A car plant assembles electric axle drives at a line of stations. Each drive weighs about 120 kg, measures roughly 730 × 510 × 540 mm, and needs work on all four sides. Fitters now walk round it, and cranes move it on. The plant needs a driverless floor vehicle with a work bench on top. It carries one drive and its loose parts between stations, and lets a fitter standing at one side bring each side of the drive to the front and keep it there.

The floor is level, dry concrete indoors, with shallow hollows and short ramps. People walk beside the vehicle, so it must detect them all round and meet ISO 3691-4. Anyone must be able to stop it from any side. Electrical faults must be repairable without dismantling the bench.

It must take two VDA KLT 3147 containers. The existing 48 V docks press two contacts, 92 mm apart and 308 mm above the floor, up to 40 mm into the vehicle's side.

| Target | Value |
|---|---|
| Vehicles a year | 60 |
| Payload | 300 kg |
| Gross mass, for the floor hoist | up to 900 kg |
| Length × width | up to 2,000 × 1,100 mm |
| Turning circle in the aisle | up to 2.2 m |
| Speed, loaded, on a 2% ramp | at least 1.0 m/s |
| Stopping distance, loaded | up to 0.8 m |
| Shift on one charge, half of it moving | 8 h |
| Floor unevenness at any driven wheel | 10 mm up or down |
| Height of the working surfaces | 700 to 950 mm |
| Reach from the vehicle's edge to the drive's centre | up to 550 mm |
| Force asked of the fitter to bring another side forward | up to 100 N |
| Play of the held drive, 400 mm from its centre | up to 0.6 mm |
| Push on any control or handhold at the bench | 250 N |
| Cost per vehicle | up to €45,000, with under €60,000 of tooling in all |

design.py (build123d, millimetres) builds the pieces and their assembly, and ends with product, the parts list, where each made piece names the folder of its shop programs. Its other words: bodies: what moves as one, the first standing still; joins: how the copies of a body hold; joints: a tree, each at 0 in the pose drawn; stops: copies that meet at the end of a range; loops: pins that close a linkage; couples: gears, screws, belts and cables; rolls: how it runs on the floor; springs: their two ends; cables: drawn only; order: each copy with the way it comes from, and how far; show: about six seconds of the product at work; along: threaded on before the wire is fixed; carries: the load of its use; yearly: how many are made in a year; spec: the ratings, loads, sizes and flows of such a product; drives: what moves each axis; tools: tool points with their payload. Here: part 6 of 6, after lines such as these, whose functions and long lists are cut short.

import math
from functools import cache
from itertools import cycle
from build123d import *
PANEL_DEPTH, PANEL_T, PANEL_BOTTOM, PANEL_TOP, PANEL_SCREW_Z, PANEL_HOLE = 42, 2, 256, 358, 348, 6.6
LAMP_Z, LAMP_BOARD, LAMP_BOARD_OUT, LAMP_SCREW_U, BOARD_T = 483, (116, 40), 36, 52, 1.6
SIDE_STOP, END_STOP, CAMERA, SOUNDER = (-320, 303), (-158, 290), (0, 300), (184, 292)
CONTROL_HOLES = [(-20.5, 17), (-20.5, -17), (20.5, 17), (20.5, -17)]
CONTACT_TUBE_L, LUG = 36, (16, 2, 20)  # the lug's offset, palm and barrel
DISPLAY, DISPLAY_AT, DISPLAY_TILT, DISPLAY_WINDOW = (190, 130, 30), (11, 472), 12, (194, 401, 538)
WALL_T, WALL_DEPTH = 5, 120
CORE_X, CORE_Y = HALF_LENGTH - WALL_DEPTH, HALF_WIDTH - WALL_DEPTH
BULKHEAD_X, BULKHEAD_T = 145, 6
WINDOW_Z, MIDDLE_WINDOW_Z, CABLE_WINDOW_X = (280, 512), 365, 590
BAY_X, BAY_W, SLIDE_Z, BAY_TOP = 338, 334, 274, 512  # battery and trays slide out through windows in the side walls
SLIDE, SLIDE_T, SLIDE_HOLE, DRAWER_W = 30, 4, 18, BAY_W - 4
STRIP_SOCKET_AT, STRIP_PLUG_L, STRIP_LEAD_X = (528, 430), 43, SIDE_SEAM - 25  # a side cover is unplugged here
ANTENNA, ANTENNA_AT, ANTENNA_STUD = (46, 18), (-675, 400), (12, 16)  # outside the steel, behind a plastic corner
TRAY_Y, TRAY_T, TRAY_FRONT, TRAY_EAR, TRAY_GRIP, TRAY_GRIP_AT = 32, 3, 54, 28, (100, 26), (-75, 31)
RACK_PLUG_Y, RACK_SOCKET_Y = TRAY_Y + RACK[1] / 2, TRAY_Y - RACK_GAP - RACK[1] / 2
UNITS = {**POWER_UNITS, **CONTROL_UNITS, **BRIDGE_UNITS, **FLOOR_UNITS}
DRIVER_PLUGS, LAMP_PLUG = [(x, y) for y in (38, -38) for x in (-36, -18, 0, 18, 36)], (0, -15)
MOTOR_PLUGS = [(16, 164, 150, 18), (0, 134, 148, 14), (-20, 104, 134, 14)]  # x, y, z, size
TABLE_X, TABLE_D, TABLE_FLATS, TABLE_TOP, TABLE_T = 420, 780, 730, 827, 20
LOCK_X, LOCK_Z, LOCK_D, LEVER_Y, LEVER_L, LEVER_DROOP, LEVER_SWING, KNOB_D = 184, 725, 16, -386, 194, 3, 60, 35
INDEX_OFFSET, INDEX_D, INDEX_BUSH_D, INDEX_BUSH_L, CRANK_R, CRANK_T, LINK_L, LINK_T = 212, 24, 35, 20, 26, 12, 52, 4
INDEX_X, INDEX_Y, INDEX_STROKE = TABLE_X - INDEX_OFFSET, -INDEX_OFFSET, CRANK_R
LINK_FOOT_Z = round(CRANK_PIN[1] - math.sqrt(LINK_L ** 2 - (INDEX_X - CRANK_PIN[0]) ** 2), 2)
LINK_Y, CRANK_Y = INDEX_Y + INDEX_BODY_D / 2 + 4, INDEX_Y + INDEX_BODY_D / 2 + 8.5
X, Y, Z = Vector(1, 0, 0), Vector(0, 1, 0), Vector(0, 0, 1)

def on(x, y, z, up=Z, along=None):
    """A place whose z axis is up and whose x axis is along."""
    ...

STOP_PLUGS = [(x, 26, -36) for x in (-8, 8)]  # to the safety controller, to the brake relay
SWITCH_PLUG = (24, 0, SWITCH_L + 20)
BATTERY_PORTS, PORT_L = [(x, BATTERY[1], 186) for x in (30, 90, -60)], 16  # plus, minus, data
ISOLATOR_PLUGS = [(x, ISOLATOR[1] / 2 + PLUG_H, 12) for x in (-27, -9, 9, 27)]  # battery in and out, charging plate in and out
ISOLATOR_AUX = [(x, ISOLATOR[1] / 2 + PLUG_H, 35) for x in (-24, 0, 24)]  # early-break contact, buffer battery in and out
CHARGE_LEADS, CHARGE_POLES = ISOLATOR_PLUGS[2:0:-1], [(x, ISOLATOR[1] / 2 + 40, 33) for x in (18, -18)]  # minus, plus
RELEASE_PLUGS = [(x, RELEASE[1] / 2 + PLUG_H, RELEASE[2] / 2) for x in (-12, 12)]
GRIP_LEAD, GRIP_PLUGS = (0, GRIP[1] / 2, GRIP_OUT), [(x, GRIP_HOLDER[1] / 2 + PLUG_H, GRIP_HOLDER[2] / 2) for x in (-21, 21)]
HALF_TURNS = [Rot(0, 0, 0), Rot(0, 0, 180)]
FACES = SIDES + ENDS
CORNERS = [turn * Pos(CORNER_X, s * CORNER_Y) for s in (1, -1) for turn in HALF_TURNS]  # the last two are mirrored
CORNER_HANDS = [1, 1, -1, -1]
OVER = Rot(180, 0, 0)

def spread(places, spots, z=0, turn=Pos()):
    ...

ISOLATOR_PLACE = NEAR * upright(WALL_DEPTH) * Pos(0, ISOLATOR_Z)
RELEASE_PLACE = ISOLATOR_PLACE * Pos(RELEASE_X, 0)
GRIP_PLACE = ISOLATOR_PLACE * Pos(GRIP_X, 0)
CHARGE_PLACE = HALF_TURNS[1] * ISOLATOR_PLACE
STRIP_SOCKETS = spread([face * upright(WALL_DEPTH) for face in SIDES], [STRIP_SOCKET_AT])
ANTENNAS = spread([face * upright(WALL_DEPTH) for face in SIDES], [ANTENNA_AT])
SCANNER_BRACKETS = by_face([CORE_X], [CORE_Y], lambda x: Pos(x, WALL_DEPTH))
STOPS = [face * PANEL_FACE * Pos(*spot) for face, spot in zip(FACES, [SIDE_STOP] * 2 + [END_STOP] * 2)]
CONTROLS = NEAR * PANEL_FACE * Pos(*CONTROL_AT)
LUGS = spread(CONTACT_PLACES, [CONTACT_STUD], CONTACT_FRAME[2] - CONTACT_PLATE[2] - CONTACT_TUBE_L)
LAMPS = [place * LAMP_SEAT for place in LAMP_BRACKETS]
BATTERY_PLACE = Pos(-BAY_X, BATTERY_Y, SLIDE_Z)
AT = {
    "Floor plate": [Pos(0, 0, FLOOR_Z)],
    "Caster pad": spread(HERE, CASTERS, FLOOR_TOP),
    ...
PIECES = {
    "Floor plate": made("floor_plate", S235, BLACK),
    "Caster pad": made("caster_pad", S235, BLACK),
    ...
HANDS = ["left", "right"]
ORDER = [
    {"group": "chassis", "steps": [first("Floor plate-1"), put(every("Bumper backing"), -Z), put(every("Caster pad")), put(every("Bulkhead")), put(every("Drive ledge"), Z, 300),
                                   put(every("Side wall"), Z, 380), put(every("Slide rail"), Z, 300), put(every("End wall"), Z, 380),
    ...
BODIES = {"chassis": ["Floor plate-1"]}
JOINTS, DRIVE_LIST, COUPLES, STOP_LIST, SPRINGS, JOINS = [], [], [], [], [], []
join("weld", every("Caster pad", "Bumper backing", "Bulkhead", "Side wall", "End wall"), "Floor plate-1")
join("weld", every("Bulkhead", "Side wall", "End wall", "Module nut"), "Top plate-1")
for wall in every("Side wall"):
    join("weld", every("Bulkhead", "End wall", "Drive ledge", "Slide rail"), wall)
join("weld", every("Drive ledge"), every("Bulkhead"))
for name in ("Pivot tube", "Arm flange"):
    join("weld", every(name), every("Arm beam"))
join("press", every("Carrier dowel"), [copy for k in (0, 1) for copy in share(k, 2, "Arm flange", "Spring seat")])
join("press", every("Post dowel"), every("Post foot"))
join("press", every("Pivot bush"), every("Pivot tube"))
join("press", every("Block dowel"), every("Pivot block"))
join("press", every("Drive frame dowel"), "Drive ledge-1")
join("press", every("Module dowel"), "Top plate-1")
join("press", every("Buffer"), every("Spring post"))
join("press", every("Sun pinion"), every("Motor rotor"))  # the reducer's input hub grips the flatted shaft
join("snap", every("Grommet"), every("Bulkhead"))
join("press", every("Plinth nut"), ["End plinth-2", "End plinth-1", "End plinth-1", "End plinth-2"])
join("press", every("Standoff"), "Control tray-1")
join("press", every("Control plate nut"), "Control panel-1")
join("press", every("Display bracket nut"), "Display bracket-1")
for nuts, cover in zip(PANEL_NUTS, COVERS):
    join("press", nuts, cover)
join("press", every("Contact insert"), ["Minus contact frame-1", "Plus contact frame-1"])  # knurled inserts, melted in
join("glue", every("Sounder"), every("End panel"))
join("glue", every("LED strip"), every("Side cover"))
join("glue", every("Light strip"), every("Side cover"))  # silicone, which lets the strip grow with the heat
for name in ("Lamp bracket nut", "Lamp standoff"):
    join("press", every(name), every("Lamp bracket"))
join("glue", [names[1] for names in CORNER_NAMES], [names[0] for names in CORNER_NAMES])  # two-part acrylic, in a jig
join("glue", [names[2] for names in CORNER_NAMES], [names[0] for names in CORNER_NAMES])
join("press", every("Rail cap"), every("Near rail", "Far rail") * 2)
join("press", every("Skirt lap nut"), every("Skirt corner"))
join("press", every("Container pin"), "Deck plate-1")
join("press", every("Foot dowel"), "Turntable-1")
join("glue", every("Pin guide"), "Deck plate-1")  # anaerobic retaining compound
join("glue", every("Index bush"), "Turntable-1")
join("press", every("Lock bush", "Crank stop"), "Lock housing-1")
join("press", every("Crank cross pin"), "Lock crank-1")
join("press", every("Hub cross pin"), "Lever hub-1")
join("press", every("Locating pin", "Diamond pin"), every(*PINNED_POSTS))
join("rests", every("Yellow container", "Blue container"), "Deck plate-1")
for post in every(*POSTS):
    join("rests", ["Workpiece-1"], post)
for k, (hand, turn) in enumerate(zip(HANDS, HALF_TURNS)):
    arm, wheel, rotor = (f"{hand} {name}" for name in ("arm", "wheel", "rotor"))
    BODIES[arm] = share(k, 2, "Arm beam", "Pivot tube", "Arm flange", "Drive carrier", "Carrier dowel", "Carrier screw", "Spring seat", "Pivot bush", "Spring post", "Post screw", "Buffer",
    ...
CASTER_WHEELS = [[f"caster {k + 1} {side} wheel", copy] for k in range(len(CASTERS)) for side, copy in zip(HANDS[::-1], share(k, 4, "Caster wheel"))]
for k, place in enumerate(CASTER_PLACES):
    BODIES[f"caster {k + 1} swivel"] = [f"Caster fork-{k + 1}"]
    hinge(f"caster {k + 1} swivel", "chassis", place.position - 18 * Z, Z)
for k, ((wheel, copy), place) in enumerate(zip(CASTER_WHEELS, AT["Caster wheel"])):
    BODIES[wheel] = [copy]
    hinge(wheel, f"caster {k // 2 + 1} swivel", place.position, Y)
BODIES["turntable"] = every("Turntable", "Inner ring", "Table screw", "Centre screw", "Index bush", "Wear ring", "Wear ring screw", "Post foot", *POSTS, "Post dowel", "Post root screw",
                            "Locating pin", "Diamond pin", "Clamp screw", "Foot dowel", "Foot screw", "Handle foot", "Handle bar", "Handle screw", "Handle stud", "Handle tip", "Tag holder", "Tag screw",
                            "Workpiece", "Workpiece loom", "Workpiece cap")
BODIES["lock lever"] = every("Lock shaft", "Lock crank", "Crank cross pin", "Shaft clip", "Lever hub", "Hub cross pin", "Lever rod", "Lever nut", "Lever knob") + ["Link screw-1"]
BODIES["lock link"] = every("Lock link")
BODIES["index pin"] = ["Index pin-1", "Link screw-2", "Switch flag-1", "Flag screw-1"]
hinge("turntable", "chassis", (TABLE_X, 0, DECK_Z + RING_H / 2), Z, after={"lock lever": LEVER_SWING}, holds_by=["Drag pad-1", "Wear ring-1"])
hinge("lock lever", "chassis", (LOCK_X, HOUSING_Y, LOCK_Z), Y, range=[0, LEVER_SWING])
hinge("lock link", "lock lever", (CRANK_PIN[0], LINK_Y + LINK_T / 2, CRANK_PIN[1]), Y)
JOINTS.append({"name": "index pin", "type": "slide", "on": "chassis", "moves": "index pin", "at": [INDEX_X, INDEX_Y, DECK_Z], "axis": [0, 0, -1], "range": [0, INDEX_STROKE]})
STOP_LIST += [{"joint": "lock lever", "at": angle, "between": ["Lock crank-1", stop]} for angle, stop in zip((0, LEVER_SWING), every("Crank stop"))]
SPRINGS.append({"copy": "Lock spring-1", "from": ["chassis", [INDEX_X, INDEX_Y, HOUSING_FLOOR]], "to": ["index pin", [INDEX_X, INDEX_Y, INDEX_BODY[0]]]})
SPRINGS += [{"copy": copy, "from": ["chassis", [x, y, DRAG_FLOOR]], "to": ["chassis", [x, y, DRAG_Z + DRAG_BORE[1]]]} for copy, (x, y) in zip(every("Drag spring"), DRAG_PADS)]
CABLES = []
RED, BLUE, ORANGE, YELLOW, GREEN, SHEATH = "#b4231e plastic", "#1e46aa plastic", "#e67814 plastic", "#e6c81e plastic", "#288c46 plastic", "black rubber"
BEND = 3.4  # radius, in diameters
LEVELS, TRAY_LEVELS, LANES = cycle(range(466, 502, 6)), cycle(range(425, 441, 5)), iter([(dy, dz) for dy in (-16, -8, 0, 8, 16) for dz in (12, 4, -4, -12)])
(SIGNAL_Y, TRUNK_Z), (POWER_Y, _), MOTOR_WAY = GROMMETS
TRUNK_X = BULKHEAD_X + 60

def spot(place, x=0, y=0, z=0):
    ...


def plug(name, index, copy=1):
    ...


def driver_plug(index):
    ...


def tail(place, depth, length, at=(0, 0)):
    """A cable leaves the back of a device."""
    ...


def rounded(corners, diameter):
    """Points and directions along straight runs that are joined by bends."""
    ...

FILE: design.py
def run(diameter, finish, corners, lead=()):
    CABLES.append({"d": diameter, "finish": finish, "through": [*lead, *rounded(corners, diameter)]})


def lay(diameter, finish, start, end, by, level, lead=()):
    """Both ends rise or drop to the cable's own level; by lists its corners there."""
    at_level = lambda point: Vector(*tuple(point)[:2], level)
    riser = lambda points: points + [at_level(points[-1])] * (len(points) == 1 or abs(points[-1].Z - level) > 7 * diameter)
    run(diameter, finish, [*riser(start), *map(at_level, by), *riser(end)[::-1]], lead)


def tray_side(end):
    """1 on the power tray, -1 on the control tray, else 0."""
    x, y, z = end[0]
    return (1 if y > 0 else -1) * (abs(x - BAY_X) < DRAWER_W / 2 and TRAY_Y < abs(y) < CORE_Y and SLIDE_Z < z < BAY_TOP)


FREE_WAYS = {side: [plug(name, k)[0] for k in range(UNITS[name][3])] for side, name in ((1, "Power plug"), (-1, "Control plug"))}


def off_tray(diameter, finish, end, onward):
    """Wires an end on a tray to the nearest free way of its plug that leaves room for the bends, and gives that way of the socket."""
    side = tray_side(end)
    if not side:
        return end
    across, apart = side * (RACK_SOCKET_Y - RACK_PLUG_Y) * Y, lambda a, b: math.dist(tuple(a)[:2], tuple(b)[:2])
    roomy = [gland for gland in FREE_WAYS[side] if min(apart(gland, end[0]), apart(gland + across, onward)) > 2 * BEND * diameter]
    gland = min(roomy, key=lambda gland: apart(gland, end[0]))
    FREE_WAYS[side].remove(gland)
    lay(diameter, finish, end, [gland], [], next(TRAY_LEVELS))
    return [gland + across]


def cable(diameter, finish, start, end, *by, level=None, lead=()):
    if tray_side(start) == tray_side(end) != 0:
        return lay(diameter, finish, start, end, [], next(TRAY_LEVELS))
    start = off_tray(diameter, finish, start, end[-1])
    lay(diameter, finish, start, off_tray(diameter, finish, end, start[-1]), by, level or next(LEVELS), lead)


def signal(diameter, finish, start, end, *by):
    """From behind the front bulkhead a cable takes a lane through the grommets on the control side."""
    x, y, _ = [start[-1], *by][-1]
    if x > BULKHEAD_X:
        return cable(diameter, finish, start, end, *by)
    dy, dz = next(LANES)
    join_lane = (x if abs(y - SIGNAL_Y) > 50 else x + 90, SIGNAL_Y + dy)
    cable(diameter, finish, start, end, *by, join_lane, (TRUNK_X, SIGNAL_Y + dy), level=TRUNK_Z + dz)


def from_isolator(index, y, z):
    """A main lead crosses the middle bay below the signal cables, and rises to its lane on the charging side."""
    start = spot(ISOLATOR_PLACE, *ISOLATOR_PLUGS[index])
    return [start, *[Vector(start.X, *corner) for corner in ((start.Y, CROSSING_Z), (100, CROSSING_Z), (200, z), (y, z))]]


CROSSING_Z = 400
PORTS = [spot(BATTERY_PLACE * on(*port, Y), z=PORT_L) for port in BATTERY_PORTS]
PLUS_LANE, MINUS_LANE, DATA_LANE, CHARGE_PLUS_LANE, CHARGE_MINUS_LANE = ((POWER_Y + dy, TRUNK_Z + dz) for dy, dz in ((7, 13), (-7, 0), (18, 0), (-7, -13), (7, -13)))
CHARGE_MINUS, CHARGE_PLUS = (spot(CHARGE_PLACE, *lead) for lead in CHARGE_LEADS)
run(9, RED, [*from_isolator(0, *PLUS_LANE), Vector(-TRUNK_X, *PLUS_LANE), Vector(PORTS[0].X, PLUS_LANE[0], PORTS[0].Z), PORTS[0]])
run(9, RED, [*from_isolator(2, CHARGE_PLUS.Y, CROSSING_Z), CHARGE_PLUS])
for index, (y, z), end in ((1, PLUS_LANE, plug("Fuse holder", 0)), (3, CHARGE_PLUS_LANE, plug("Contactor", 0, 3))):
    cable(9, RED, from_isolator(index, y, z), end, (TRUNK_X, y), level=z)
cable(9, BLUE, [CHARGE_MINUS], plug("Contactor", 0, 4), (CHARGE_MINUS.X, CHARGE_MINUS_LANE[0]), (TRUNK_X, CHARGE_MINUS_LANE[0]), level=CHARGE_MINUS_LANE[1])
for diameter, finish, port, (y, z), end in ((9, BLUE, PORTS[1], MINUS_LANE, plug("Minus bar", 0)), (5, GREEN, PORTS[2], DATA_LANE, plug("Computer", 1))):
    cable(diameter, finish, [port, Vector(port.X, y, port.Z)], end, (20 - TRUNK_X, y), (TRUNK_X, y), level=z)
for k, finish in enumerate([BLUE, RED]):
    cable(9, finish, tail(LUGS[k], LUG[2], 33, (0, LUG[0])), [spot(CHARGE_PLACE, *CHARGE_POLES[k])], level=490 + 25 * k)
# Plug 2 of a contactor is a second terminal of its input, plug 3 the coil, plugs 4 and 5 the mirror contacts. These are the fuse block's plugs:
FUSES = {name: plug("Branch fuses", k) for k, name in enumerate(["left drive 30 A", "right drive 30 A", "chopper 6 A", "precharge out 2 A", "switched in", "precharge in 2 A",
                                                                "contactor 2 in", "plates in", "plates 10 A", "battery 10 A", "battery in"])}
for start, end in [(plug("Fuse holder", 1), plug("Contactor", 0, 2)), (plug("Contactor", 1, 2), plug("Contactor", 0)), (plug("Contactor", 1), FUSES["switched in"]),
                   (plug("Fuse holder", 3), FUSES["battery in"]), (plug("Fuse holder", 2), plug("Contactor", 1, 3)),
                   (plug("Contactor", 2), FUSES["contactor 2 in"]), (plug("Contactor", 2, 3), FUSES["plates in"])]:
    cable(9, RED, start, end)
cable(9, BLUE, plug("Contactor", 1, 4), plug("Minus bar", 4))
for finish, start, end in [(RED, FUSES["precharge in 2 A"], plug("Precharge unit", 0)), (RED, plug("Precharge unit", 1), FUSES["precharge out 2 A"]),
                           (RED, FUSES["battery 10 A"], plug("Input diodes", 0)), (BLUE, plug("Minus bar", 3), plug("Input diodes", 1)),
                           (RED, FUSES["plates 10 A"], plug("Input diodes", 2)), (BLUE, plug("Contactor", 2, 4), plug("Input diodes", 3))]:
    cable(4, finish, start, end)
cable(6, RED, FUSES["chopper 6 A"], plug("Brake chopper", 0))
cable(6, BLUE, plug("Minus bar", 5), plug("Brake chopper", 1))
cable(6, SHEATH, plug("Input diodes", 4), plug("Converter", 0))
for k, end in enumerate([plug("Computer", 0), plug("Safety controller", 0), plug("Radio switch", 0), driver_plug(0), plug("Buffer battery", 0)]):
    cable(6, SHEATH, plug("Converter", 2 + k), end)

SAFETY, COMPUTER, RELAY = (iter([plug(name, k) for k in range(free, UNITS[name][3])]) for name, free in (("Safety controller", 1), ("Computer", 2), ("Brake relay", 4)))
EARLY_BREAK, BUFFER_IN, BUFFER_OUT = ([spot(ISOLATOR_PLACE, *terminal)] for terminal in ISOLATOR_AUX)
signal(5, SHEATH, BUFFER_IN, plug("Buffer battery", 1))
cable(5, SHEATH, BUFFER_OUT, [spot(RELEASE_PLACE, *RELEASE_PLUGS[0])], level=380)
signal(5, SHEATH, [spot(RELEASE_PLACE, *RELEASE_PLUGS[1])], next(RELAY))
cable(5, YELLOW, [spot(GRIP_PLACE, *GRIP_LEAD)], [spot(GRIP_PLACE, *GRIP_PLUGS[0])], level=520)
signal(5, YELLOW, [spot(GRIP_PLACE, *GRIP_PLUGS[1])], next(RELAY))
for k, (hand, turn) in enumerate(zip(HANDS, HALF_TURNS)):
    cable(6, RED, FUSES[f"{hand} drive 30 A"], plug("Servo drive", 0, k + 1))
    cable(6, BLUE, plug("Minus bar", 1 + k), plug("Servo drive", 1, k + 1))
    cable(6, YELLOW, plug("Servo drive", 5, k + 1), next(SAFETY))
    cable(5, SHEATH, plug("Servo drive", 3, k + 1), plug("Brake relay", k))
    cable(4, YELLOW, plug("Contactor", 5, k + 1), next(RELAY))
    # Each motor's three cables rise through the drive frame's window and hang in a free loop between the arm and the middle grommet.
    ends = plug("Servo drive", 2, k + 1), plug("Brake relay", 2 + k), plug("Servo drive", 4, k + 1)
    for n, ((x, y, z, size), diameter, finish, end) in enumerate(zip(MOTOR_PLUGS, (8, 5, 6), (ORANGE, SHEATH, GREEN), ends)):
        on_arm = [[f"{hand} arm", *point[1:]] for point in rounded([spot(turn, x, y - size / 2, z), spot(turn, x, 60, z), spot(turn, x, 60, z + 45)], diameter)]
        lane = Vector(0, MOTOR_WAY[0] + 9 - 18 * k, MOTOR_WAY[1] + 12 - 12 * n)
        cable(diameter, finish, [lane + (BULKHEAD_X - 15) * X, lane + (BULKHEAD_X + 25) * X], end, level=lane.Z, lead=on_arm)
for start in [EARLY_BREAK, plug("Brake chopper", 2), plug("Precharge unit", 2), next(RELAY), *[plug("Contactor", index, k) for k in (1, 2, 3, 4) for index in (3, 4)]]:
    signal(4, YELLOW, start, next(SAFETY))
for k, place in enumerate(ANTENNAS):
    signal(5, SHEATH, tail(place, ANTENNA_STUD[1], 22 + 90 * k), plug("Radio switch", 3 + k))
for place, bracket in zip(AT["Scanner"], SCANNER_BRACKETS):
    signal(5, YELLOW, tail(place * on(-25, -58, -43, Y), 0, 19), next(SAFETY), spot(bracket, -130, -42), spot(bracket, -175, 45))
# The leads of the panels pass the walls beside the bays' windows, which stay clear.
for stop, face, x in zip(STOPS, FACES, [-CABLE_WINDOW_X] * 2 + [END_STOP[0] + 50] * 2):
    for (dx, up, back), inputs in zip(STOP_PLUGS, (SAFETY, RELAY)):
        signal(5, YELLOW, [spot(stop, dx, up, back)], next(inputs), spot(face, x + dx, PANEL_DEPTH - back), spot(face, x + dx, WALL_DEPTH + 40))
for k, (place, end) in enumerate(zip(spread([CONTROLS], CONTROL_HOLES, PANEL_T), [next(SAFETY), plug("Converter", 1), plug("Radio switch", 2), next(COMPUTER)])):
    start = tail(place, 36, 19 + 9 * (k % 2))
    signal(5, SHEATH, start, end, Vector(40 + 10 * k, start[-1].Y))
cable(4, YELLOW, tail(AT["Lock switch"][0] * on(*SWITCH_PLUG, -X), 0, 35), next(SAFETY))
for start in [next(SAFETY), plug("Radio switch", 1), plug("Gyro", 0), driver_plug(1), [spot(AT["Floor reader"][0], z=16)], *[tail(place, 44, 54) for place in AT["Camera"]]]:
    signal(5, GREEN, start, next(COMPUTER))
cable(6, GREEN, tail(AT["Display"][0], DISPLAY[2] + 8, 110, (72, -20)), next(COMPUTER), level=TRUNK_Z)
for k, (place, corner, hand) in enumerate(zip(LAMPS, CORNERS, CORNER_HANDS)):
    signal(5, SHEATH, tail(place, BOARD_T, 30, LAMP_PLUG), driver_plug(2 + k), spot(corner, -190, 4 * hand), spot(corner, -190, -90 * hand))
for k, (strip, socket, sounder_place) in enumerate(zip(AT["LED strip"], STRIP_SOCKETS, AT["Sounder"])):
    cable(4, SHEATH, tail(strip, 0, 36, (STRIP_LEAD_X, 0)), tail(socket * OVER, STRIP_PLUG_L, 15), level=330)
    signal(4, SHEATH, tail(socket, ANTENNA_STUD[1], 20), driver_plug(6 + k))
    signal(4, SHEATH, tail(sounder_place, 20, 84), driver_plug(8 + k))

product = {
    "name": "Assembly AGV with turntable",
    "yearly": 60,
    "pieces": PIECES,
    "bodies": BODIES,
    "joins": JOINS,
    "joints": JOINTS,
    "stops": STOP_LIST,
    "loops": [{"between": ["lock link", "index pin"], "at": [INDEX_X, LINK_Y + LINK_T / 2, LINK_FOOT_Z], "axis": [0, 1, 0]}],
    "couples": COUPLES,
    "springs": SPRINGS,
    "drives": DRIVE_LIST,
    "tools": [{"on": "Turntable-1", "at": [TABLE_X, 0, TABLE_TOP], "payload_kg": 300}],
    "rolls": {"along": [1, 0, 0], "wheels": [[f"{hand} wheel", f"Tyre-{k + 1}"] for k, hand in enumerate(HANDS)] + CASTER_WHEELS},
    "carries": [{"on": ["Turntable-1"], "newtons": 3000}],
    "cables": CABLES,
    "order": ORDER,
    "show": [{"move": {"roll": 900}, "seconds": 2}, {"light": True, "seconds": 0.4}, {"move": {"lock lever": LEVER_SWING}, "seconds": 0.6}, {"move": {"turntable": 180}, "seconds": 2},
             {"move": {"lock lever": 0}, "seconds": 0.6}, {"move": {"roll": 1500}, "seconds": 1.4}],
    "spec": {"grams": 450000, "size": [1760, 970, None], "volts": 48, "run_hours": 8,
             "work": [{"drive": "lock lever", "by": "hand", "out": "index pin", "travel": INDEX_STROKE}],
             "loads": [{"joint": "lock lever", "newtons": 250}, {"on": "Handle bar-1", "newtons": 250, "way": [0, 1, 0]}]},
}
